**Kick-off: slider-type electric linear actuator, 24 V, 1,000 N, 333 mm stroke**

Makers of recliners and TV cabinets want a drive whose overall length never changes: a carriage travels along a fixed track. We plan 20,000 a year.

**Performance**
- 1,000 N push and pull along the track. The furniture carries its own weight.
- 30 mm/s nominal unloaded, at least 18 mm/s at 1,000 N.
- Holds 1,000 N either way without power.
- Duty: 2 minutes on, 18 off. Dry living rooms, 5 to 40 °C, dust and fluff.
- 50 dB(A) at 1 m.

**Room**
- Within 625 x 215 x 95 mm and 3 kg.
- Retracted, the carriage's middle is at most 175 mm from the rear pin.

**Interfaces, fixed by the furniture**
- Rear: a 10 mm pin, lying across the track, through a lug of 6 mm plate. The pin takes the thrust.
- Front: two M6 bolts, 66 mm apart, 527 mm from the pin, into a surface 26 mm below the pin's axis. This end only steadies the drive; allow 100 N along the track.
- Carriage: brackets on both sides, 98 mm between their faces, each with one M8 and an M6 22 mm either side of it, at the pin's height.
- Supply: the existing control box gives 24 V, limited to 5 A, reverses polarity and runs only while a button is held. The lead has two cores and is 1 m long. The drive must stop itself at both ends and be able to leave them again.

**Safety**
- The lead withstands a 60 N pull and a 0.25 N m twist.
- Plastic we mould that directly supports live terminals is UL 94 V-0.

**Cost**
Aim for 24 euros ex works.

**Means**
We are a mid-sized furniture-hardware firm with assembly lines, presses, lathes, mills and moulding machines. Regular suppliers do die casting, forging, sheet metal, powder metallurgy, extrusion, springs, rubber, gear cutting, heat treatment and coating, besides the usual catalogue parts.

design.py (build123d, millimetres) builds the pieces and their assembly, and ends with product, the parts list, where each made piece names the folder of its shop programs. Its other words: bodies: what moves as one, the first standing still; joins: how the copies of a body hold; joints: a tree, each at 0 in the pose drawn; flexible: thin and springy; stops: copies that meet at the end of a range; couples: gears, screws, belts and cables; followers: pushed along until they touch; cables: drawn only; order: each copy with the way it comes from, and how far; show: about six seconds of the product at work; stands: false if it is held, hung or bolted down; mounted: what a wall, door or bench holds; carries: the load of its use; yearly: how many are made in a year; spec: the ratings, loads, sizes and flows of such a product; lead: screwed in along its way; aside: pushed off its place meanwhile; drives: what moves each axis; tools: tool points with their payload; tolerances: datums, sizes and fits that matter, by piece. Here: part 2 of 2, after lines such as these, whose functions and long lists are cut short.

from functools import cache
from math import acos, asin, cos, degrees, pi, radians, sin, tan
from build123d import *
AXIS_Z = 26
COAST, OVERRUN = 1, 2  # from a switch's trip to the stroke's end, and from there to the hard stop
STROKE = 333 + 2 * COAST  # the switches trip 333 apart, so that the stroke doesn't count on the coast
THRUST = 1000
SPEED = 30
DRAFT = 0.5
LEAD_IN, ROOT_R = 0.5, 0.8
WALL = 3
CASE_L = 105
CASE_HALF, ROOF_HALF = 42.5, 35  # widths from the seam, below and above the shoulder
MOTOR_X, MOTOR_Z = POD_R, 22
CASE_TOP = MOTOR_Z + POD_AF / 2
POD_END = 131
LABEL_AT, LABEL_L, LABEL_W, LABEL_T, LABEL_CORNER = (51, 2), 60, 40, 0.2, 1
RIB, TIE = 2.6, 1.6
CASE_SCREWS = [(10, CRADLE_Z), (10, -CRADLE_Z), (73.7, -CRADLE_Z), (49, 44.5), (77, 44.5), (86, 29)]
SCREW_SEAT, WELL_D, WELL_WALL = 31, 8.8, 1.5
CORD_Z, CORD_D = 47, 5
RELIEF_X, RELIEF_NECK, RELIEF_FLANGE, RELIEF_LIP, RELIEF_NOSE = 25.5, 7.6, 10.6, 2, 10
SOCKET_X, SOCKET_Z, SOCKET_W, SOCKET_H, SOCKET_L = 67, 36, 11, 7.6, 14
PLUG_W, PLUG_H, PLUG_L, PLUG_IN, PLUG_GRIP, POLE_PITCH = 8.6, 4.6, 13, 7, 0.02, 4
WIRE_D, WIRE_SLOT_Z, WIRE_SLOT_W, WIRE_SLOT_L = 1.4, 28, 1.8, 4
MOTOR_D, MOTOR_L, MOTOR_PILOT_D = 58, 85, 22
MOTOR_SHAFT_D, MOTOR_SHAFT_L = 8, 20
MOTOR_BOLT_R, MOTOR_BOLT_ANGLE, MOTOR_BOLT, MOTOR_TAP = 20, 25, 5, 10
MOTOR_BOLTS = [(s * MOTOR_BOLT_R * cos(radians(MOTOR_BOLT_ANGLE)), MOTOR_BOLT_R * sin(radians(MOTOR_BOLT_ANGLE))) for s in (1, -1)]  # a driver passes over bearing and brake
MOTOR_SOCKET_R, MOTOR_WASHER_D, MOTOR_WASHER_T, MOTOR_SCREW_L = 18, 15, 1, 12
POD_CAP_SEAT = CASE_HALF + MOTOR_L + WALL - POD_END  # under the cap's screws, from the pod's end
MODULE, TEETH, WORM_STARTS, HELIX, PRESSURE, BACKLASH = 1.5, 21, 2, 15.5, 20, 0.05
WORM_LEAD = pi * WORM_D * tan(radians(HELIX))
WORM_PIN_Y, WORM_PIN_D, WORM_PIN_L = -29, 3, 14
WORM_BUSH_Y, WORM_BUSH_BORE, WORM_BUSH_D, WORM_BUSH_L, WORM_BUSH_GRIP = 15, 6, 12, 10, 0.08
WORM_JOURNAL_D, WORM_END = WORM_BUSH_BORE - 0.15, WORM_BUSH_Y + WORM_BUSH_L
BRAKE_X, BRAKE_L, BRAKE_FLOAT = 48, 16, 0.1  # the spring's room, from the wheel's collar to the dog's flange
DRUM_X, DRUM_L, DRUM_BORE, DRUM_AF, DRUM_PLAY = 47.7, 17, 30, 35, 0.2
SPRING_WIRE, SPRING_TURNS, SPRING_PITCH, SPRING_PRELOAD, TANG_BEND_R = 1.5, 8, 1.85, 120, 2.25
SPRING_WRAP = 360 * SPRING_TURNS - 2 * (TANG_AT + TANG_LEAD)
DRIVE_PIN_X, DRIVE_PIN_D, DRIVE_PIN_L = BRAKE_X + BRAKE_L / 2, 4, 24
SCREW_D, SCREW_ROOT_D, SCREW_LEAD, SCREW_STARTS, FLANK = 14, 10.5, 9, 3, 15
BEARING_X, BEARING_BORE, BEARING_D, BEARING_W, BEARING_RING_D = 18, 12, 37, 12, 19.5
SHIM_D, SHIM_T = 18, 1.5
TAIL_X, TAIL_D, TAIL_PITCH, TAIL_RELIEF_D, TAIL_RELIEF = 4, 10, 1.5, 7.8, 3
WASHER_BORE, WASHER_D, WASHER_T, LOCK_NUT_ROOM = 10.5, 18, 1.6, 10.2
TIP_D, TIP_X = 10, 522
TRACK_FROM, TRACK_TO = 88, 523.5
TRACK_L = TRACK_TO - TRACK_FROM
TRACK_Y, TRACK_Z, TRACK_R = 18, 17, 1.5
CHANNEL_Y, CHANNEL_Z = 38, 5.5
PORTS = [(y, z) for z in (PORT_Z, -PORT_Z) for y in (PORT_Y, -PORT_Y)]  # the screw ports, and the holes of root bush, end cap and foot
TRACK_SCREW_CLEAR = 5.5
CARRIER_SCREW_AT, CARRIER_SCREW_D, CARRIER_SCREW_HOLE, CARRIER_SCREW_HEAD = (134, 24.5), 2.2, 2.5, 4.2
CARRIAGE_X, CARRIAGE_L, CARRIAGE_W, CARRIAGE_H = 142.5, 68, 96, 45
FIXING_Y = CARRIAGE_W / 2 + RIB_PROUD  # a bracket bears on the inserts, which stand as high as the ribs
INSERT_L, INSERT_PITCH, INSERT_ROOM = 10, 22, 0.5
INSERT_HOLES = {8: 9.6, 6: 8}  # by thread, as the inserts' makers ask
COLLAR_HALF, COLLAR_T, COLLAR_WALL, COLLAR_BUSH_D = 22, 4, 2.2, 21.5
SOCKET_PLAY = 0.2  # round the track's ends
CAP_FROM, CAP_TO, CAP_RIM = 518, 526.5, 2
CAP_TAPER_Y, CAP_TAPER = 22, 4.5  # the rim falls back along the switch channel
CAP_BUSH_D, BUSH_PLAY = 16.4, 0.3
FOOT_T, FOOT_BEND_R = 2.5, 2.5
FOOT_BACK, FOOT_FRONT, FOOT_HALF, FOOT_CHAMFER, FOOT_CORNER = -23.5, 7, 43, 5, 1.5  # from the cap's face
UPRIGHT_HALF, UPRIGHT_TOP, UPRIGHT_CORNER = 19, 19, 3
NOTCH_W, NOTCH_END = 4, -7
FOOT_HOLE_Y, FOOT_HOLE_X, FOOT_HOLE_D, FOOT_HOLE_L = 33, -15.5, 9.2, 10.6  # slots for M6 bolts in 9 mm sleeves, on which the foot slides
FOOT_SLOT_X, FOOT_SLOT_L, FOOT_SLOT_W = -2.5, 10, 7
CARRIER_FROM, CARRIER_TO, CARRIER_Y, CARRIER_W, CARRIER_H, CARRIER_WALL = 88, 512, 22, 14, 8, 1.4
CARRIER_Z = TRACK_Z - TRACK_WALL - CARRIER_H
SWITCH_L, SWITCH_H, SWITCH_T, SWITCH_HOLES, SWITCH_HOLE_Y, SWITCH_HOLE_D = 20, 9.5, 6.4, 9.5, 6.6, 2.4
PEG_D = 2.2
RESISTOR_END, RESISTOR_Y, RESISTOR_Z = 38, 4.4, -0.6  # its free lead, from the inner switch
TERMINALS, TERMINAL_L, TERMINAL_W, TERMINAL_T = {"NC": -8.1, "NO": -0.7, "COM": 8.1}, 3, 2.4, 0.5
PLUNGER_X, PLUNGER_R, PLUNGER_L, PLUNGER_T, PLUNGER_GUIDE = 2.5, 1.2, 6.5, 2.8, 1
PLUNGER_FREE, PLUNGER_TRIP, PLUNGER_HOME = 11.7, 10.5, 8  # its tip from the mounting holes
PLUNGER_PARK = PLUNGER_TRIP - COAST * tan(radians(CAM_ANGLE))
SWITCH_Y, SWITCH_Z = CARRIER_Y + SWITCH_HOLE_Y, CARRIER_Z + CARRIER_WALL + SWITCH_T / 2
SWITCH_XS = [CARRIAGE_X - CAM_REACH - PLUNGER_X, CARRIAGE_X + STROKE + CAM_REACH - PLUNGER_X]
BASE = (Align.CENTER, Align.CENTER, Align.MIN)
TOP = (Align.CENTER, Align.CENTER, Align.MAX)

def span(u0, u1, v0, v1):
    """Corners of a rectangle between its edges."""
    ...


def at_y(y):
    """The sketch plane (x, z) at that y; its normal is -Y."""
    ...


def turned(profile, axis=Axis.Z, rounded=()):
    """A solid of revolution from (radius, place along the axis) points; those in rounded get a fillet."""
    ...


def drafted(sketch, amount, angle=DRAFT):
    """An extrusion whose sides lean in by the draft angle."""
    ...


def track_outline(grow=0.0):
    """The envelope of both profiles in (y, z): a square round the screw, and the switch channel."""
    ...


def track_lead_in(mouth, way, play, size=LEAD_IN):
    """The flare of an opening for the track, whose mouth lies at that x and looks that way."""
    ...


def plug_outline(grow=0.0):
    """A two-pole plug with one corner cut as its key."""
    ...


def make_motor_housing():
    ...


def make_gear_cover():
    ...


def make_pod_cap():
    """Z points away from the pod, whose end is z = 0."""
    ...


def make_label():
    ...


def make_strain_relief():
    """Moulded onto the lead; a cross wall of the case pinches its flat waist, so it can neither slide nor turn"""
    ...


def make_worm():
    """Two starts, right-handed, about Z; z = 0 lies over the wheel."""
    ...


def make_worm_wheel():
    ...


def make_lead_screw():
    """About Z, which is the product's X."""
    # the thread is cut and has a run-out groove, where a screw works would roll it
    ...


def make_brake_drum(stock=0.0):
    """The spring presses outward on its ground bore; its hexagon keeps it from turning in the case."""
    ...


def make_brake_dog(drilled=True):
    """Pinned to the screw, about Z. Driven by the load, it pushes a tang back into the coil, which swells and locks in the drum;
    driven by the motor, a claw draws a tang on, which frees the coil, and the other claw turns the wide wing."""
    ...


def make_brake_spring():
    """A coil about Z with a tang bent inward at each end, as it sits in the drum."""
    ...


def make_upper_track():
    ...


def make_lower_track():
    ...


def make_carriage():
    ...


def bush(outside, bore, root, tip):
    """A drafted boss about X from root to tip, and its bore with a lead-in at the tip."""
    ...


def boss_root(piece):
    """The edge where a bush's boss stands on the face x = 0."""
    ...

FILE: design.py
def root_bush_lead_in():
    """Where the screw enters the root bush."""
    r = (SCREW_D + BUSH_PLAY) / 2
    return turned([(0, -COLLAR_T), (r + 1, -COLLAR_T), (r - 0.2, 1.2 - COLLAR_T), (0, 1.2 - COLLAR_T)], Axis.X)


def make_root_bush():
    """Ties the profiles together, steadies the screw and stops the carriage; x = 0 is the track's root"""
    length = CASE_L - WALL - TRACK_FROM - 0.7
    boss, hole = bush(COLLAR_BUSH_D, SCREW_D + BUSH_PLAY, -COLLAR_T, CARRIAGE_X - CARRIAGE_L / 2 - OVERRUN - TRACK_FROM)
    with BuildPart() as collar:
        with BuildSketch(Plane.YZ, mode=Mode.PRIVATE) as sleeve:
            RectangleRounded(2 * (TRACK_Y + COLLAR_WALL), 2 * (TRACK_Z + COLLAR_WALL), 1)
        add(drafted(sleeve.sketch, length))
        add(drafted(Plane.YZ * track_outline(SOCKET_PLAY), length, -DRAFT), mode=Mode.SUBTRACT)
        add(track_lead_in(length, 1, SOCKET_PLAY, 0.8), mode=Mode.SUBTRACT)
        with BuildSketch(Plane.YZ):
            RectangleRounded(2 * COLLAR_HALF, 2 * COLLAR_HALF, 2)
            with Locations(*PORTS):
                Circle(TRACK_SCREW_CLEAR / 2, mode=Mode.SUBTRACT)
        extrude(amount=-COLLAR_T)
        add(boss)
        fillet(boss_root(collar), ROOT_R)
        add(hole, mode=Mode.SUBTRACT)
        add(root_bush_lead_in(), mode=Mode.SUBTRACT)
    return collar.part


def cap_mouth():
    """All that lies behind the end cap's rim."""
    mouth, far = CAP_FROM - TRACK_TO, 2 * CHANNEL_Y
    with BuildPart() as behind:
        with BuildSketch():
            Polygon((mouth, -far), (mouth, CAP_TAPER_Y), (mouth + CAP_TAPER, CHANNEL_Y + CAP_RIM + 1), (mouth + CAP_TAPER, far), (-far, far), (-far, -far), align=None)
        extrude(amount=far, both=True)
    return behind.part


def make_end_cap():
    """x = 0 is the track's end."""
    mouth, face = CAP_FROM - TRACK_TO, CAP_TO - TRACK_TO
    boss, hole = bush(CAP_BUSH_D, TIP_D + BUSH_PLAY, 0, CARRIAGE_X + CARRIAGE_L / 2 + STROKE + OVERRUN - TRACK_TO)
    with BuildPart() as cap:
        add(drafted(Plane.YZ.offset(mouth) * track_outline(CAP_RIM), face - mouth, 2 * DRAFT))
        fillet(cap.edges().group_by(Axis.X)[-1], 0.8)
        add(drafted(Plane.YZ * track_outline(SOCKET_PLAY), mouth, -2 * DRAFT), mode=Mode.SUBTRACT)
        add(track_lead_in(mouth, -1, SOCKET_PLAY, 0.7), mode=Mode.SUBTRACT)
        add(cap_mouth(), mode=Mode.SUBTRACT)
        add(boss)  # carries the screw's tip and stops the carriage
        fillet(boss_root(cap), ROOT_R)
        add(hole, mode=Mode.SUBTRACT)
        with BuildSketch(Plane.YZ):
            with Locations(*PORTS):
                Circle(TRACK_SCREW_CLEAR / 2)
        extrude(amount=face, mode=Mode.SUBTRACT)
    return cap.part


def make_foot():
    """x = 0 is the cap's face, z = 0 the underside."""
    with BuildPart() as foot:
        with BuildSketch() as sole:
            Polygon(*span(FOOT_BACK, FOOT_FRONT, -FOOT_HALF, FOOT_HALF), align=None)
            chamfer(sole.vertices().group_by(Axis.X)[0], FOOT_CHAMFER)
            Polygon(*span(-FOOT_BEND_R, FOOT_FRONT, -UPRIGHT_HALF - 1, UPRIGHT_HALF + 1), align=None, mode=Mode.SUBTRACT)
            with Locations((FOOT_FRONT, 0)), GridLocations(0, 2 * UPRIGHT_HALF + NOTCH_W, 1, 2):
                SlotOverall(2 * (FOOT_FRONT - NOTCH_END), NOTCH_W, mode=Mode.SUBTRACT)
            fillet(sole.vertices().group_by(Axis.X)[-1], FOOT_CORNER)
            with GridLocations(0, 2 * FOOT_HOLE_Y, 1, 2):
                with Locations((FOOT_HOLE_X, 0)):
                    SlotOverall(FOOT_HOLE_L, FOOT_HOLE_D, mode=Mode.SUBTRACT)
                with Locations((FOOT_SLOT_X, 0)):
                    SlotOverall(FOOT_SLOT_L, FOOT_SLOT_W, mode=Mode.SUBTRACT)
        extrude(amount=FOOT_T)
        with BuildSketch(Plane.YZ.offset(-FOOT_BEND_R)):
            Polygon(*span(-UPRIGHT_HALF, UPRIGHT_HALF, 0, FOOT_T), align=None)
        revolve(axis=Axis((-FOOT_BEND_R, 0, FOOT_T + FOOT_BEND_R), (0, -1, 0)), revolution_arc=90)
        with BuildSketch(Plane.YZ) as upright:
            Polygon(*span(-UPRIGHT_HALF, UPRIGHT_HALF, FOOT_T + FOOT_BEND_R, AXIS_Z + UPRIGHT_TOP), align=None)
            fillet(upright.vertices().group_by(Axis.Y)[-1], UPRIGHT_CORNER)
            with Locations((0, AXIS_Z)), Locations(*PORTS):
                Circle(TRACK_SCREW_CLEAR / 2, mode=Mode.SUBTRACT)
        extrude(amount=FOOT_T)
    return foot.part


def make_switch_carrier():
    """A tray for switches, diodes and wires; y = 0 is its front, z = 0 its underside"""
    screw = (CARRIER_SCREW_AT[0], CARRIER_SCREW_AT[1] - CARRIER_Y)
    lean = 0.1
    with BuildPart() as carrier:
        with BuildSketch(Plane.YZ.offset(CARRIER_FROM)):
            wall = [(0, 0), (lean, CARRIER_H), (CARRIER_WALL - lean, CARRIER_H), (CARRIER_WALL, CARRIER_WALL)]
            Polygon(*[(CARRIER_W - y, z) for y, z in wall], *wall[::-1], align=None)
        extrude(amount=CARRIER_TO - CARRIER_FROM)
        with BuildSketch(at_y(2 * CARRIER_WALL)):
            with Locations(*[(x, CARRIER_WALL) for x in SWITCH_XS]):
                window = SWITCH_L / 2 + 0.3
                Polygon((-window, 0), (window, 0), (window + 0.4, CARRIER_H), (-window - 0.4, CARRIER_H), align=None)
        extrude(amount=3 * CARRIER_WALL, mode=Mode.SUBTRACT)
        with Locations(*[(x, SWITCH_HOLE_Y, CARRIER_WALL) for x in SWITCH_XS]), GridLocations(SWITCH_HOLES, 0, 2, 1):
            peg = PEG_D / 2
            add(turned([(0, 0), (peg, 0), (peg, 4), (peg - 0.4, 5), (0, 5)]))
        with Locations(screw):
            add(turned([(0, 0), (2.3, 0), (2.2, CARRIER_H), (0, CARRIER_H)]))
            with Locations((0, 0, 0.7 * CARRIER_WALL)):
                Cylinder(0.4 * CARRIER_SCREW_D, CARRIER_H, align=BASE, mode=Mode.SUBTRACT)
    return carrier.part


# ---------------------------------------------------------------- bought parts

def make_motor():
    """Can, magnets and end shields; the shaft leaves the face z = 0 toward +Z"""
    r, pilot, bore = MOTOR_D / 2, MOTOR_PILOT_D / 2, MOTOR_SHAFT_D / 2 + 0.02
    with BuildPart() as motor:
        add(turned([(bore, WALL), (pilot - LEAD_IN, WALL), (pilot, WALL - LEAD_IN), (pilot, 0), (r - 1, 0), (r, -1), (r, 2 - MOTOR_L), (r - 2, -MOTOR_L), (pilot, -MOTOR_L), (pilot - 1, -MOTOR_L - 5),
                    (0, -MOTOR_L - 5), (0, -MOTOR_L - 3), (bore, -MOTOR_L - 3), (bore, 12 - MOTOR_L), (19.5, 12 - MOTOR_L), (19.5, -12), (bore, -12)]))
        with Locations(*[(x, -z) for x, z in MOTOR_BOLTS]):
            Cylinder(MOTOR_BOLT / 2, MOTOR_TAP, align=TOP, mode=Mode.SUBTRACT)
        with Locations((0, 0, -MOTOR_L)), PolarLocations(MOTOR_BOLT_R, 2):
            Cylinder(MOTOR_BOLT / 2, MOTOR_TAP, align=BASE, mode=Mode.SUBTRACT)
        with BuildSketch():
            with Locations((0, -MOTOR_SOCKET_R)):
                add(plug_outline(-PLUG_GRIP))
        extrude(amount=-PLUG_IN, mode=Mode.SUBTRACT)
    return motor.part


def make_motor_rotor():
    """Shaft, armature and commutator"""
    shaft = MOTOR_SHAFT_D / 2
    with BuildPart() as rotor:
        add(turned([(0, MOTOR_SHAFT_L), (shaft - LEAD_IN, MOTOR_SHAFT_L), (shaft, MOTOR_SHAFT_L - LEAD_IN), (shaft, -12.1), (7, -12.1), (16, -15), (19, -19), (19, -56), (16, -60), (9, -62),
                    (9, 12.1 - MOTOR_L), (shaft, 12.1 - MOTOR_L), (shaft, -MOTOR_L - 2), (0, -MOTOR_L - 2)]))
        with Locations((0, 0, CASE_HALF + WORM_PIN_Y)):
            Cylinder(WORM_PIN_D / 2, 2 * MOTOR_SHAFT_D, rotation=(0, 90, 0), mode=Mode.SUBTRACT)
    return rotor.part


def make_limit_switch():
    """Subminiature changeover switch of size V4 with a long plunger; y = 0 is the plunger's face"""
    with BuildPart() as switch:
        Box(SWITCH_L, SWITCH_H, SWITCH_T, align=(Align.CENTER, Align.MIN, Align.CENTER))
        with Locations(*[(x, SWITCH_H + TERMINAL_L / 2) for x in TERMINALS.values()]):
            Box(TERMINAL_T, TERMINAL_L, TERMINAL_W)
        with Locations((0, SWITCH_HOLE_Y)), GridLocations(SWITCH_HOLES, 0, 2, 1):
            Hole(SWITCH_HOLE_D / 2)
        with Locations((PLUNGER_X, 0)):
            Box(5, 2 * PLUNGER_GUIDE, 3.8)
            Box(2 * PLUNGER_R + 0.1, 2 * (SWITCH_HOLE_Y - PLUNGER_HOME + PLUNGER_L), PLUNGER_T + 0.1, mode=Mode.SUBTRACT)
    return switch.part


def make_switch_plunger():
    """y = 0 is its tip"""
    with BuildPart() as plunger:
        with BuildSketch():
            with Locations((0, PLUNGER_R)):
                Circle(PLUNGER_R)
            Polygon(*span(-PLUNGER_R, PLUNGER_R, PLUNGER_R, PLUNGER_L), align=None)
        extrude(amount=PLUNGER_T / 2, both=True)
    return plunger.part


def make_diode():
    """DO-201 diode, its cathode bent to a switch's NC terminal and its anode to NO, in the switch's frame"""
    y, z, tags, low = 4.2, -0.2, SWITCH_H + 0.8, -2.5
    with BuildPart() as diode:
        with BuildLine() as leads:
            FilletPolyline((TERMINALS["NC"] - TERMINAL_T / 2, tags, z), (-25.5, tags, z), (-25.5, y, z), (-11.5, y, z), (-11.5, tags, low), (TERMINALS["NO"], tags, low), (TERMINALS["NO"], tags, -TERMINAL_W / 2), radius=1)
        with BuildSketch(Plane(leads.line @ 0, z_dir=leads.line % 0)):
            Circle(0.6)
        sweep(path=leads.line)
        with Locations((-18.5, y, z)):
            Cylinder(2.65, 9.5, rotation=(0, 90, 0))
    return diode.part


def make_resistor():
    """Axial resistor, one lead bent under a switch's COM terminal to its NO terminal, in the switch's frame"""
    y, z, tags, low, start = RESISTOR_Y, RESISTOR_Z, SWITCH_H + 0.8, -2.5, TERMINALS["NO"] + TERMINAL_T / 2
    with BuildPart() as resistor:
        with BuildLine() as leads:
            FilletPolyline((start, tags, 0.5), (2.5, tags, 0.5), (2.5, tags, low), (18, tags, low), (18, y, z), (RESISTOR_END, y, z), radius=1)
        with BuildSketch(Plane(leads.line @ 0, z_dir=leads.line % 0)):
            Circle(0.4)
        sweep(path=leads.line)
        with Locations((RESISTOR_END - 10, y, z)):
            Cylinder(2.4, 13, rotation=(0, 90, 0))
    return resistor.part


def make_plug():
    with BuildPart() as plug:
        with BuildSketch(Plane.XY.offset(-PLUG_IN)):
            add(plug_outline())
        extrude(amount=PLUG_L)
    return plug.part


def make_socket():
    """Two flanges straddle a cross wall of the case"""
    with BuildPart() as socket:
        Box(SOCKET_W, SOCKET_H, SOCKET_L)
        with Locations((0, 0, TIE / 2 + 0.6), (0, 0, -TIE / 2 - 0.6)):
            Box(SOCKET_W + 3, SOCKET_H + 3, 1)
        with BuildSketch(Plane.XY.offset(SOCKET_L / 2)):
            add(plug_outline(-PLUG_GRIP))
        extrude(amount=-PLUG_IN, mode=Mode.SUBTRACT)
    return socket.part


def make_ring(bore, outside, width):
    with BuildPart() as ring:
        Cylinder(outside / 2, width, align=BASE)
        Hole(bore / 2)
    return ring.part


def make_worm_bush():
    with BuildPart() as bush:
        add(make_ring(WORM_BUSH_BORE, WORM_BUSH_D, WORM_BUSH_L))
        chamfer(bush.edges().filter_by(GeomType.CIRCLE), 0.4)
    return bush.part


def make_insert(thread):
    """Its body; the knurls that melt into the wall are left off"""
    with BuildPart() as insert:
        Cylinder(INSERT_HOLES[thread] / 2, INSERT_L, align=TOP)
        Hole(thread / 2)
    return insert.part


def make_spring_pin(d, length):
    """A slotted pin to ISO 8752 as it sits; free, it is a tenth larger than its hole."""
    with BuildPart() as pin:
        Cylinder(d / 2, length, align=BASE)
        chamfer(pin.edges().filter_by(GeomType.CIRCLE), 0.3)
        Hole(0.3 * d)
        Box(0.1 * d, d, length, align=(Align.CENTER, Align.MIN, Align.MIN), mode=Mode.SUBTRACT)
    return pin.part


def make_lock_nut():
    with BuildPart() as nut:
        with BuildSketch():
            RegularPolygon(8, 6, major_radius=False)
        extrude(amount=8.4)
        add(turned([(0, 0), (8, 0), (9.2, 1), (9.2, 7.4), (8, 8.4), (0, 8.4)]), mode=Mode.INTERSECT)
        add(turned([(0, 8.4), (7.5, 8.4), (6.4, 11.4), (0, 11.4)]))
        Hole(TAIL_D / 2)
    return nut.part


def cross_recess(top, across):
    with BuildPart() as recess:
        for plane in (Plane.XZ, Plane.YZ):
            with BuildSketch(plane):
                Polygon((-across / 2, top), (-across / 8, top - across / 2), (across / 8, top - across / 2), (across / 2, top), align=None)
            extrude(amount=across / 10, both=True)
    return recess.part


def make_pan_screw(d, length, head_h, tapping=True):
    head, point, tip = 0.95 * d, (0.8 if tapping else 0.12) * d, (0.1 if tapping else 0.38) * d
    with BuildPart() as screw:
        with BuildSketch(Plane.XZ):
            with BuildLine():
                Polyline((0.62 * head, head_h), (0, head_h), (0, -length), (tip, -length), (d / 2, point - length), (d / 2, 0), (head, 0), (head, head_h / 2))
                RadiusArc((head, head_h / 2), (0.62 * head, head_h), -head_h)
            make_face()
        revolve(axis=Axis.Z)
        add(cross_recess(head_h, d), mode=Mode.SUBTRACT)
    return screw.part


def make_motor_screw():
    """Its large captive washer spreads the load on the plastic bulkhead"""
    with BuildPart() as screw:
        Cylinder(MOTOR_WASHER_D / 2, MOTOR_WASHER_T, align=BASE)
        with Locations((0, 0, MOTOR_WASHER_T)):
            add(make_pan_screw(MOTOR_BOLT, MOTOR_SCREW_L, 3.7, tapping=False))
    return screw.part


def make_carrier_screw():
    r, head = CARRIER_SCREW_D / 2, CARRIER_SCREW_HEAD / 2
    with BuildPart() as screw:
        add(turned([(0, 0), (head, 0), (r, r - head), (r, -6.5), (0.3, -8), (0, -8)]))
        add(cross_recess(0, CARRIER_SCREW_D), mode=Mode.SUBTRACT)
    return screw.part


# ---------------------------------------------------------------- assembly

def point(x=0.0, y=0.0, z=0.0):
    """A point of the product, from its height above the screw's axis."""
    return [x, y, z + AXIS_Z]


def place(x=0.0, y=0.0, z=0.0, z_dir=(0, 0, 1), x_dir=(1, 0, 0)):
    return Location(Plane(point(x, y, z), x_dir=x_dir, z_dir=z_dir))


X, Y, Z = [1, 0, 0], [0, 1, 0], [0, 0, 1]
NX, NY, NZ = [-1, 0, 0], [0, -1, 0], [0, 0, -1]

if __name__ == "__main__":
    case_screw, track_screw = make_pan_screw(4.2, 45, 3.5), make_pan_screw(4.8, 22, 4)
    motor_screw, pod_screw = make_motor_screw(), make_pan_screw(MOTOR_BOLT, 10, 3.7, tapping=False)
    pivot_insert, side_insert = make_insert(8), make_insert(6)
    switch, plunger, diode, plug = make_limit_switch(), make_switch_plunger(), make_diode(), make_plug()
    assembly = Compound(children=[
        place() * make_motor_housing(),  # Motor housing-1
        place() * make_gear_cover(),  # Gear cover-1
        place(MOTOR_X, -POD_END, MOTOR_Z, NY) * make_pod_cap(),  # Pod cap-1
        place(*LABEL_AT, CASE_TOP - 0.03) * make_label(),  # Rating label-1
        place(RELIEF_X, 0, CORD_Z) * make_strain_relief(),  # Strain relief-1
        place(TRACK_FROM) * make_upper_track(),  # Upper track-1
        place(TRACK_FROM, z_dir=NZ) * make_lower_track(),  # Lower track-1
        place(TRACK_FROM) * make_root_bush(),  # Root bush-1
        place(TRACK_TO) * make_end_cap(),  # End cap-1
        place(CAP_TO, 0, -AXIS_Z) * make_foot(),  # Foot-1
        place(CARRIAGE_X) * make_carriage(),  # Carriage-1
        *[place(CARRIAGE_X, s * FIXING_Y, 0, (0, s, 0)) * pivot_insert for s in (1, -1)],  # Pivot insert
        *[place(CARRIAGE_X + x, s * FIXING_Y, 0, (0, s, 0)) * side_insert for s in (1, -1) for x in (-INSERT_PITCH, INSERT_PITCH)],  # Side insert
        place(0, 0, 0, X, Y) * make_lead_screw(),  # Lead screw-1
        place(MOTOR_X, 0, 0, X, Z) * make_worm_wheel(),  # Worm wheel-1
        place(BRAKE_X, 0, 0, X, Z) * make_brake_dog(),  # Brake dog-1
        place(BRAKE_X + (BRAKE_L - SPRING_PITCH * SPRING_WRAP / 360) / 2, 0, 0, X, Z) * make_brake_spring(),  # Brake spring-1
        place(DRUM_X, 0, 0, X, Z) * make_brake_drum(),  # Brake drum-1
        place(DRIVE_PIN_X, 0, -DRIVE_PIN_L / 2) * make_spring_pin(DRIVE_PIN_D, DRIVE_PIN_L),  # Drive pin-1
        place(BEARING_X + BEARING_W, 0, 0, X, Y) * make_ring(BEARING_BORE + 0.1, SHIM_D, SHIM_T),  # Thrust washer-1
        place(BEARING_X, 0, 0, X, Y) * make_ring(BEARING_BORE, BEARING_RING_D, BEARING_W),  # Bearing inner ring-1
        place(BEARING_X, 0, 0, X, Y) * make_ring(BEARING_RING_D + 0.6, BEARING_D, BEARING_W),  # Bearing outer ring-1
        place(BEARING_X, 0, 0, NX, Y) * make_ring(WASHER_BORE, WASHER_D, WASHER_T),  # Tail washer-1
        place(BEARING_X - WASHER_T, 0, 0, NX, Y) * make_lock_nut(),  # Lock nut-1
        place(MOTOR_X, -CASE_HALF, MOTOR_Z, Y) * make_motor(),  # Motor-1
        place(MOTOR_X, -CASE_HALF, MOTOR_Z, Y, NZ) * make_motor_rotor(),  # Motor rotor-1
        place(MOTOR_X, 0, MOTOR_Z, Y, NZ) * make_worm(),  # Worm-1
        place(MOTOR_X, WORM_PIN_Y, MOTOR_Z - WORM_PIN_L / 2) * make_spring_pin(WORM_PIN_D, WORM_PIN_L),  # Worm pin-1
        place(MOTOR_X, WORM_BUSH_Y, MOTOR_Z, Y) * make_worm_bush(),  # Worm bush-1
        place(0, CARRIER_Y, CARRIER_Z) * make_switch_carrier(),  # Switch carrier-1
        *[place(x, CARRIER_Y, SWITCH_Z) * switch for x in SWITCH_XS],  # Limit switch
        *[place(x + PLUNGER_X, SWITCH_Y - tip, SWITCH_Z) * plunger for x, tip in zip(SWITCH_XS, (PLUNGER_PARK, PLUNGER_FREE))],  # Switch plunger
        *[place(x, CARRIER_Y, SWITCH_Z) * diode for x in SWITCH_XS],  # Diode
        place(SWITCH_XS[0], CARRIER_Y, SWITCH_Z) * make_resistor(),  # Braking resistor-1
        place(SOCKET_X, 0, SOCKET_Z, X, Y) * make_socket(),  # Limit socket-1
        place(SOCKET_X + SOCKET_L / 2, 0, SOCKET_Z, X, Y) * plug,  # Plug-1
        place(MOTOR_X, -CASE_HALF, MOTOR_Z + MOTOR_SOCKET_R, Y) * plug,  # Plug-2
        place(*CARRIER_SCREW_AT, TRACK_Z) * make_carrier_screw(),  # Carrier screw-1
        *[place(x, SCREW_SEAT, z, Y) * case_screw for x, z in CASE_SCREWS],  # Case screw
        *[place(TRACK_FROM - COLLAR_T, y, z, NX, Y) * track_screw for y, z in PORTS],  # Root screw
        *[place(CAP_TO + FOOT_T, y, z, X, Y) * track_screw for y, z in PORTS[1:3]],  # Cap screw
        *[place(MOTOR_X + x, WALL - CASE_HALF, MOTOR_Z + z, Y) * motor_screw for x, z in MOTOR_BOLTS],  # Motor screw
        *[place(MOTOR_X + x, -POD_END - POD_CAP_SEAT, MOTOR_Z, NY) * pod_screw for x in (MOTOR_BOLT_R, -MOTOR_BOLT_R)],  # Pod screw
    ])


def copies(name, count, first=1):
    return [f"{name}-{k}" for k in range(first, first + count)]


def put(names, way, travel):
    return {"put": [names] if isinstance(names, str) else names, "from": way, "travel": travel}


def wire(finish, *route, d=WIRE_D):
    """A cable on the frame through (x, y, height above the screw, direction) points."""
    return {"d": d, "finish": finish, "through": [["frame", point(x, y, z), list(way)] for x, y, z, way in route]}


MOTOR = "brushed permanent-magnet DC motor 24 V 46 W, 2100 rpm free, 0.35 N m at 3.5 A, 58 x 85, with cross-drilled shaft on ball races, suppression capacitors, thermal cut-out and two-pole socket"
SWITCH = "subminiature micro switch V4L, changeover, 5 A 30 V DC, domed plunger with long overtravel"
BLACK, ANODISED = "#1e1f21 plastic", "#aaa79c anodised aluminium"
POLE = POLE_PITCH / 2
CORD_IN = RELIEF_X + RIB / 2 + RELIEF_LIP
CORD_END = (-150, 45, CORD_D / 2 - AXIS_Z)
SOCKET_BACK, PLUG_BACK = SOCKET_X - SOCKET_L / 2, SOCKET_X + SOCKET_L / 2 + PLUG_L - PLUG_IN
MOTOR_PLUG = (PLUG_L - PLUG_IN - CASE_HALF, MOTOR_Z + MOTOR_SOCKET_R)
FRONT, BACK = CARRIER_Y + SWITCH_H + 0.8, CARRIER_Y + SWITCH_H + 2.3  # the wires' lanes behind the switches
OVER, LEVEL, UNDER = (SWITCH_Z + k * (TERMINAL_W + WIRE_D) / 2 for k in (1, 0, -1))
NC, NO, COM = TERMINALS.values()
NEAR, FAR = SWITCH_XS

product = {
    "name": "Slider-type electric linear actuator, 24 V, 1000 N, 333 mm stroke",
    "yearly": 20000,
    "pieces": {
        "Motor housing": {"folder": "motor_housing", "material": "PA6-GF30", "finish": BLACK},
        "Gear cover": {"folder": "gear_cover", "material": "PA6-GF30", "finish": BLACK},
        "Pod cap": {"folder": "pod_cap", "material": "PA6-GF30", "finish": BLACK},
        "Rating label": {"folder": "label", "material": "PET", "finish": "#b9b7b4 plastic"},
        "Strain relief": {"folder": "strain_relief", "material": "TPE", "finish": "black rubber"},
        "Upper track": {"folder": "upper_track", "material": "aluminium 6063-T6", "finish": ANODISED},
        "Lower track": {"folder": "lower_track", "material": "aluminium 6063-T6", "finish": ANODISED},
        "Root bush": {"folder": "root_bush", "material": "acetal (POM)", "finish": BLACK},
        "End cap": {"folder": "end_cap", "material": "PA6", "finish": BLACK},
        "Foot": {"folder": "foot", "material": "structural steel S355", "finish": "black paint"},
        "Carriage": {"folder": "carriage", "material": "acetal (POM)", "finish": "white plastic"},
        "Lead screw": {"folder": "lead_screw", "material": "steel C45", "finish": "steel"},
        "Worm wheel": {"folder": "worm_wheel", "material": "acetal (POM)", "finish": "white plastic"},
        "Worm": {"folder": "worm", "material": "alloy steel 42CrMo4", "finish": "steel"},
        "Brake dog": {"folder": "brake_dog", "material": "sintered steel", "finish": "steel"},
        "Brake drum": {"folder": "brake_drum", "material": "sintered steel", "finish": "steel"},
        "Brake spring": {"folder": "brake_spring", "material": "spring steel", "finish": "steel", "flexible": True},
        "Switch carrier": {"folder": "switch_carrier", "material": "ABS V0", "finish": BLACK},
        "Motor": {"bought": MOTOR, "material": "steel", "finish": "zinc steel", "grams": 560, "threads": [
            *[{"male": False, "d": MOTOR_BOLT, "pitch": 0.8, "from": [x, -z, 0], "to": [x, -z, -MOTOR_TAP]} for x, z in MOTOR_BOLTS],
            *[{"male": False, "d": MOTOR_BOLT, "pitch": 0.8, "from": [x, 0, -MOTOR_L], "to": [x, 0, MOTOR_TAP - MOTOR_L]} for x in (MOTOR_BOLT_R, -MOTOR_BOLT_R)]]},
        "Motor rotor": {"bought": MOTOR, "material": "steel", "finish": "steel", "grams": 300},
        "Limit switch": {"bought": SWITCH, "material": "PBT", "finish": "black plastic", "grams": 1.6},
        "Switch plunger": {"bought": SWITCH, "material": "PBT", "finish": "red plastic", "grams": 0.05},
        "Diode": {"bought": "Schottky diode SB560, 5 A 60 V, DO-201", "material": "copper", "finish": "dark grey plastic", "grams": 1.1},
        "Braking resistor": {"bought": "wirewound resistor 2.2 ohm 3 W, 4.8 x 13", "material": "ceramic", "finish": "green paint", "grams": 0.7},
        "Limit socket": {"bought": "keyed two-pole panel socket, 7 A", "material": "PA6", "finish": "white plastic", "grams": 1.5},
        "Plug": {"bought": "keyed two-pole crimp plug with latch, 7 A", "material": "PA6", "finish": "white plastic", "grams": 0.8},
        "Bearing inner ring": {"bought": "BEARING 6301"},
        "Bearing outer ring": {"bought": "BEARING 6301"},
        "Worm bush": {"bought": "oil-filled sintered bronze bush 6 x 12 x 10 to ISO 2795", "material": "sintered bronze", "finish": "bronze", "grams": 5.5},
        "Thrust washer": {"bought": "DIN 988 shim ring 12 x 18 x 1.5", "material": "steel", "finish": "steel", "grams": 1.6},
        "Tail washer": {"bought": "small washer 10.5 x 18 x 1.6 to ISO 7092", "material": "steel", "finish": "zinc steel", "grams": 2.1},
        "Lock nut": {"bought": "ISO7040 M10"},
        "Drive pin": {"bought": "slotted spring pin 4 x 24 to ISO 8752", "material": "spring steel", "finish": "blackened steel", "grams": 1.4},
        "Worm pin": {"bought": "slotted spring pin 3 x 14 to ISO 8752", "material": "spring steel", "finish": "blackened steel", "grams": 0.5},
        "Pivot insert": {"bought": "knurled brass heat-set insert M8 x 10, 10.2 over the knurl, for a hole of 9.6", "material": "brass", "finish": "brass", "grams": 2.4,
                         "threads": [{"male": False, "d": 8, "pitch": 1.25, "from": [0, 0, 0], "to": [0, 0, -INSERT_L]}]},
        "Side insert": {"bought": "knurled brass heat-set insert M6 x 10, 8.7 over the knurl, for a hole of 8", "material": "brass", "finish": "brass", "grams": 2.3,
                        "threads": [{"male": False, "d": 6, "pitch": 1, "from": [0, 0, 0], "to": [0, 0, -INSERT_L]}]},
        "Case screw": {"bought": "TAPPING 4.2x45"},
        "Root screw": {"bought": "TAPPING 4.8x22"},
        "Cap screw": {"bought": "TAPPING 4.8x22"},
        "Motor screw": {"bought": "pan head screw M5 x 12 with large captive washer to ISO 10644, thread lock patch", "material": "steel", "finish": "zinc steel", "grams": 4.4,
                        "threads": [{"male": True, "d": MOTOR_BOLT, "pitch": 0.8, "from": [0, 0, 0], "to": [0, 0, MOTOR_WASHER_T - MOTOR_SCREW_L]}]},
        "Pod screw": {"bought": "pan head screw M5 x 10 to ISO 7045, thread lock patch", "material": "steel", "finish": "zinc steel", "grams": 3,
                      "threads": [{"male": True, "d": MOTOR_BOLT, "pitch": 0.8, "from": [0, 0, 0], "to": [0, 0, -10]}]},
        "Carrier screw": {"bought": "countersunk thread-forming screw 2.2 x 8", "material": "steel", "finish": "zinc steel", "grams": 0.2,
                          "threads": [{"male": True, "d": CARRIER_SCREW_D, "pitch": -1, "from": [0, 0, -1], "to": [0, 0, -8]}]},
    },
    "bodies": {
        "frame": ["Motor housing-1"],
        "carriage": ["Carriage-1", *copies("Pivot insert", 2), *copies("Side insert", 4)],
        # wheel, spring and dog turn as one once the claws' play is taken up, which is 0.5 mm of stroke on reversing
        "screw": ["Lead screw-1", "Worm wheel-1", "Brake dog-1", "Brake spring-1", "Drive pin-1", "Thrust washer-1", "Bearing inner ring-1", "Tail washer-1", "Lock nut-1"],
        "rotor": ["Motor rotor-1", "Worm-1", "Worm pin-1"],
        "inner plunger": ["Switch plunger-1"],
        "outer plunger": ["Switch plunger-2"],
    },
    "joins": [
        *[[insert, "Carriage-1", "press"] for insert in copies("Pivot insert", 2) + copies("Side insert", 4)],  # set in hot
        ["Drive pin-1", "Lead screw-1", "press"],
        ["Worm pin-1", "Worm-1", "press"],
        ["Worm bush-1", "Gear cover-1", "press"],
        ["Rating label-1", "Motor housing-1", "glue"],
        ["Rating label-1", "Gear cover-1", "glue"],  # over the seam: it is slit to open the case
        *[[f"Diode-{k}", f"Limit switch-{k}", "solder"] for k in (1, 2)],
        ["Braking resistor-1", "Limit switch-1", "solder"],
        ["Plug-1", "Limit socket-1", "press"],  # both plugs latch, and come out by hand; the latches are not drawn
        ["Plug-2", "Motor-1", "press"],
    ],
    "joints": [
        {"name": "stroke", "type": "slide", "on": "frame", "moves": "carriage", "at": point(CARRIAGE_X), "axis": X, "range": [-OVERRUN, STROKE + OVERRUN]},
        {"name": "screw", "type": "hinge", "on": "frame", "moves": "screw", "at": point(BEARING_X + BEARING_W / 2), "axis": X},
        {"name": "rotor", "type": "hinge", "on": "frame", "moves": "rotor", "at": point(MOTOR_X, -CASE_HALF, MOTOR_Z), "axis": Y},
        {"name": "inner limit", "type": "slide", "on": "frame", "moves": "inner plunger", "at": point(NEAR + PLUNGER_X, CARRIER_Y, SWITCH_Z), "axis": Y, "range": [PLUNGER_PARK - PLUNGER_FREE, PLUNGER_PARK - PLUNGER_HOME]},
        {"name": "outer limit", "type": "slide", "on": "frame", "moves": "outer plunger", "at": point(FAR + PLUNGER_X, CARRIER_Y, SWITCH_Z), "axis": Y, "range": [0, PLUNGER_FREE - PLUNGER_HOME]},
    ],
    "stops": [
        {"joint": "stroke", "at": -OVERRUN, "between": ["Carriage-1", "Root bush-1"]},
        {"joint": "stroke", "at": STROKE + OVERRUN, "between": ["Carriage-1", "End cap-1"]},
    ],
    "couples": [
        {"follows": "screw", "drive": "stroke", "ratio": -360 / SCREW_LEAD, "between": ["Lead screw-1", "Carriage-1"], "starts": SCREW_STARTS},
        {"follows": "rotor", "drive": "screw", "ratio": TEETH / WORM_STARTS, "between": ["Worm-1", "Worm wheel-1"], "starts": WORM_STARTS},
    ],
    "followers": [
        {"joint": "inner limit", "between": ["Switch plunger-1", "Carriage-1"], "toward": -1},
        {"joint": "outer limit", "between": ["Switch plunger-2", "Carriage-1"], "toward": -1},
    ],
    # Worm, wheel, brake and nut run in grease, with a friction of 0.08. 2100 rpm / 10.5 x 9 mm = 30 mm/s free.
    # 1000 N and 25 N in the guides take 2.04 N m at the screw (efficiency 0.72), the slipping brake spring and the bearings 0.17 more.
    # The worm (0.75) then asks 0.28 N m of the motor (0.107 N m/A, 2.8 ohm): 2.8 A, 1440 rpm, 20 mm/s. 1500 N take 0.41 N m and 4 A.
    # The wheel's teeth carry 135 N: 31 MPa at the root of one alone, 20 MPa as they share it; the mesh loses 11 W.
    # Power off, 1000 N turn the screw back with 0.9 N m, either way. The spring slips at 0.15 N m when the wheel draws it on,
    # and holds 0.15 x (e^(0.08 x 48.5 rad) - 1) = 7 N m against the screw; at a friction of 0.05, 1.6 N m against 1.1.
    "drives": [{"joint": "stroke", "by": ["Motor-1", "Motor rotor-1"], "rated": THRUST, "peak": 1500, "speed": SPEED, "brake": True}],
    "tools": [{"on": "Carriage-1", "at": point(CARRIAGE_X), "payload_kg": 100}],  # 1000 N along the track, not a weight across it

    # Supply: one rail, 24 V DC and 3.5 A at full load, 2 minutes on and 18 off, from the separate control box,
    # which reverses it, and must limit it to 5 A, starts and stalls too, and run only while a button is held: the carriage's ends are unguarded. There is no encoder.
    # Red core > socket > inner switch (NC, COM) > motor plug > motor > motor plug > outer switch (COM, NC) > socket > blue core.
    # Each diode leads from its switch's NO to its NC, and the resistor joins the two NO. A tripped switch cuts the supply and brakes the motor
    # through the resistor and the other diode, with (23.5 - 0.5) V / (2.8 + 2.2) ohm = 4.6 A at most, in under 1 mm; reversed, its own diode lets it back away.
    # The lead is 2 x 0.75 mm2 in a TPE jacket, the inner wires are 0.5 mm2.
    "cables": [
        # the 1 m lead is drawn short
        wire("black rubber", (CORD_IN, 0, CORD_Z, NX), (0, 0, CORD_Z, NX), (-44, 8, CORD_Z - 2, (-1, 0.25, -0.15)), (*CORD_END, (-1, 0.4, 0)), d=CORD_D),
        *[wire(finish, (CORD_END[0], CORD_END[1] + s, CORD_END[2], (-1, 0.4, 0)), (CORD_END[0] - 20 + 2 * s, CORD_END[1] + 8 + 6 * s, CORD_END[2], (-1, 0.4 + 0.4 * s, 0)))
          for finish, s in (("red plastic", 1), ("blue plastic", -1))],
        wire("red plastic", (CORD_IN, 1, CORD_Z, X), (39, 1.5, 41, (1, 0, -1)), (SOCKET_BACK, POLE, SOCKET_Z, X)),
        wire("blue plastic", (CORD_IN, -1, CORD_Z, X), (39, -1.5, 41, (1, 0, -1)), (SOCKET_BACK, -POLE, SOCKET_Z, X)),
        wire("red plastic", (PLUG_BACK, POLE, SOCKET_Z, X), (85, 8, SOCKET_Z, Y), (78, 15, 35, (-1, 0.4, -0.3)), (70, 25, 22, (0, 0.6, -1)), (78, 33, LEVEL, (1, 0.15, 0)), (CARRIER_FROM, BACK, LEVEL, X),
             (NEAR + NC - TERMINAL_T / 2, BACK, LEVEL, X)),
        wire("blue plastic", (PLUG_BACK, -POLE, SOCKET_Z, X), (88, 8, SOCKET_Z, Y), (80, 18, 35, (-1, 0.4, -0.3)), (73, 26, 22, (0, 0.6, -1)), (79, 31.5, OVER, (1, 0.15, 0)), (CARRIER_FROM, FRONT, OVER, X),
             (NEAR + 20, FRONT, OVER, X), (NEAR + 80, FRONT, LEVEL, X), (NEAR + 140, BACK, LEVEL, X), (FAR + NC - TERMINAL_T / 2, BACK, LEVEL, X)),
        wire("white plastic", (MOTOR_X + POLE, *MOTOR_PLUG, Y), (49, -14, 34, (0.8, 1, -0.5)), (SOCKET_X, -3, WIRE_SLOT_Z, X), (76, 6, 23, (0.1, 1, -0.6)), (75, 25, 12, (0.1, 1, -0.35)),
             (82, BACK, UNDER, X), (NEAR + COM, BACK, UNDER, X)),
        wire("yellow plastic", (MOTOR_X - POLE, *MOTOR_PLUG, Y), (46, -13, 35, (0.8, 1, -0.5)), (SOCKET_X, -1.2, WIRE_SLOT_Z, X), (73, 7, 23, (0, 1, -0.6)), (68, 26, 16, (0, 1, -0.2)),
             (76, BACK + 1, OVER + 1, X), (CARRIER_FROM, BACK, OVER, X), (FAR + COM, BACK, OVER, X)),
        wire("black plastic", (NEAR + RESISTOR_END, CARRIER_Y + RESISTOR_Y, SWITCH_Z + RESISTOR_Z, X), (NEAR + 160, FRONT, UNDER, X), (FAR - 40, FRONT, OVER, X), (FAR + NO, FRONT, OVER, X)),
    ],
    "order": [
        {"group": "slider", "steps": [
            {"put": ["Carriage-1"]},
            put(["Pivot insert-1", *copies("Side insert", 2)], Y, 15),
            put(["Pivot insert-2", *copies("Side insert", 2, 3)], NY, 15)]},
        {"group": "inner switch", "steps": [
            {"put": ["Limit switch-1", "Switch plunger-1"]},
            put("Braking resistor-1", Y, 15)]},
        {"group": "switches", "steps": [
            {"put": ["Switch carrier-1"]},
            put("@inner switch", Z, 15),
            put(["Limit switch-2", "Switch plunger-2"], Z, 15),
            put(copies("Diode", 2), NX, 25)]},  # the wires are soldered on here, with their plugs
        {"group": "brake", "steps": [
            {"put": ["Brake drum-1"]},
            put("Brake spring-1", X, 20)]},  # wound up by its tangs as it goes in
        {"group": "spindle", "steps": [
            {"put": ["Lead screw-1"]},
            put("Brake dog-1", NX, 65),
            put("Drive pin-1", Z, 30),
            put("@brake", NX, 65),
            put("Worm wheel-1", NX, 65),
            put("Thrust washer-1", NX, 30),
            put(["Bearing inner ring-1", "Bearing outer ring-1"], NX, 30),
            put("Tail washer-1", NX, 20),
            put("Lock nut-1", NX, 20)]},
        {"group": "track", "steps": [
            {"put": ["Upper track-1"]},
            put("@switches", NX, TRACK_L),
            put("Carrier screw-1", Z, 15),
            put("Root bush-1", NX, 30),
            put(copies("Root screw", 2), NX, 30),
            put("Lower track-1", X, TRACK_L + 10),
            put(copies("Root screw", 2, 3), NX, 30),
            {**put("@slider", X, TRACK_L), "aside": {"Switch plunger-2": [0, PLUNGER_FREE - PLUNGER_HOME, 0]}},  # the cam presses the outer switch as it passes
            {**put("@spindle", NX, TRACK_L + 10), "lead": SCREW_LEAD, "at": point()}]},
        {"group": "motor", "steps": [
            {"put": ["Motor-1", "Motor rotor-1"]},
            put("Worm-1", Y, 25),
            put("Worm pin-1", Z, 30)]},
        {"group": "cover", "steps": [
            {"put": ["Gear cover-1"]},
            put("Worm bush-1", NY, 30)]},
        {"put": ["Motor housing-1"]},
        put("@track", Y, 60),
        {**put("@motor", NY, POD_END + WORM_END + 5), "lead": WORM_LEAD, "at": point(MOTOR_X, 0, MOTOR_Z)},
        put(copies("Motor screw", 2), Y, 70),
        put("Plug-2", Y, 60),
        put(["Limit socket-1", "Strain relief-1"], Y, 20),
        {"put": ["Plug-1"], "path": [[PLUG_IN + 1, 0, 0], [0, 50, 0]]},
        put("@cover", Y, 60),
        put(copies("Case screw", len(CASE_SCREWS)), Y, 60),
        put("Pod cap-1", NY, 20),
        put(copies("Pod screw", 2), NY, 30),
        put("End cap-1", X, 25),
        put("Foot-1", X, 35),
        put(copies("Cap screw", 2), X, 30),
        put("Rating label-1", Z, 10),
    ],
    "show": [{"move": {"stroke": STROKE}, "seconds": 3.5, "steady": True}, {"move": {"stroke": 0}, "seconds": 3.5, "steady": True}],
    "carries": [{"on": ["Carriage-1"], "newtons": THRUST, "way": NX}],
    "tolerances": {"Gear cover": {"features": [{"at": [MOTOR_X, WORM_BUSH_Y + WORM_BUSH_L / 2, MOTOR_Z], "size": [-0.05, 0.05]}]}},  # the worm bush's press seat
    "stands": False,
    "mounted": ["Motor housing-1", "Gear cover-1", "Foot-1"],  # the foot slides on its bolts' sleeves, which come in the box; the case is held only by the pin through its fork, which takes the thrust
    "spec": {
        "grams": 2760,
        "volts": 24,
        "watts": 84,
        "rpm": 2100,
        "loads": [{"on": "Carriage-1", "newtons": THRUST, "way": way, "at": point(CARRIAGE_X)} for way in (X, NX)],
    },
}
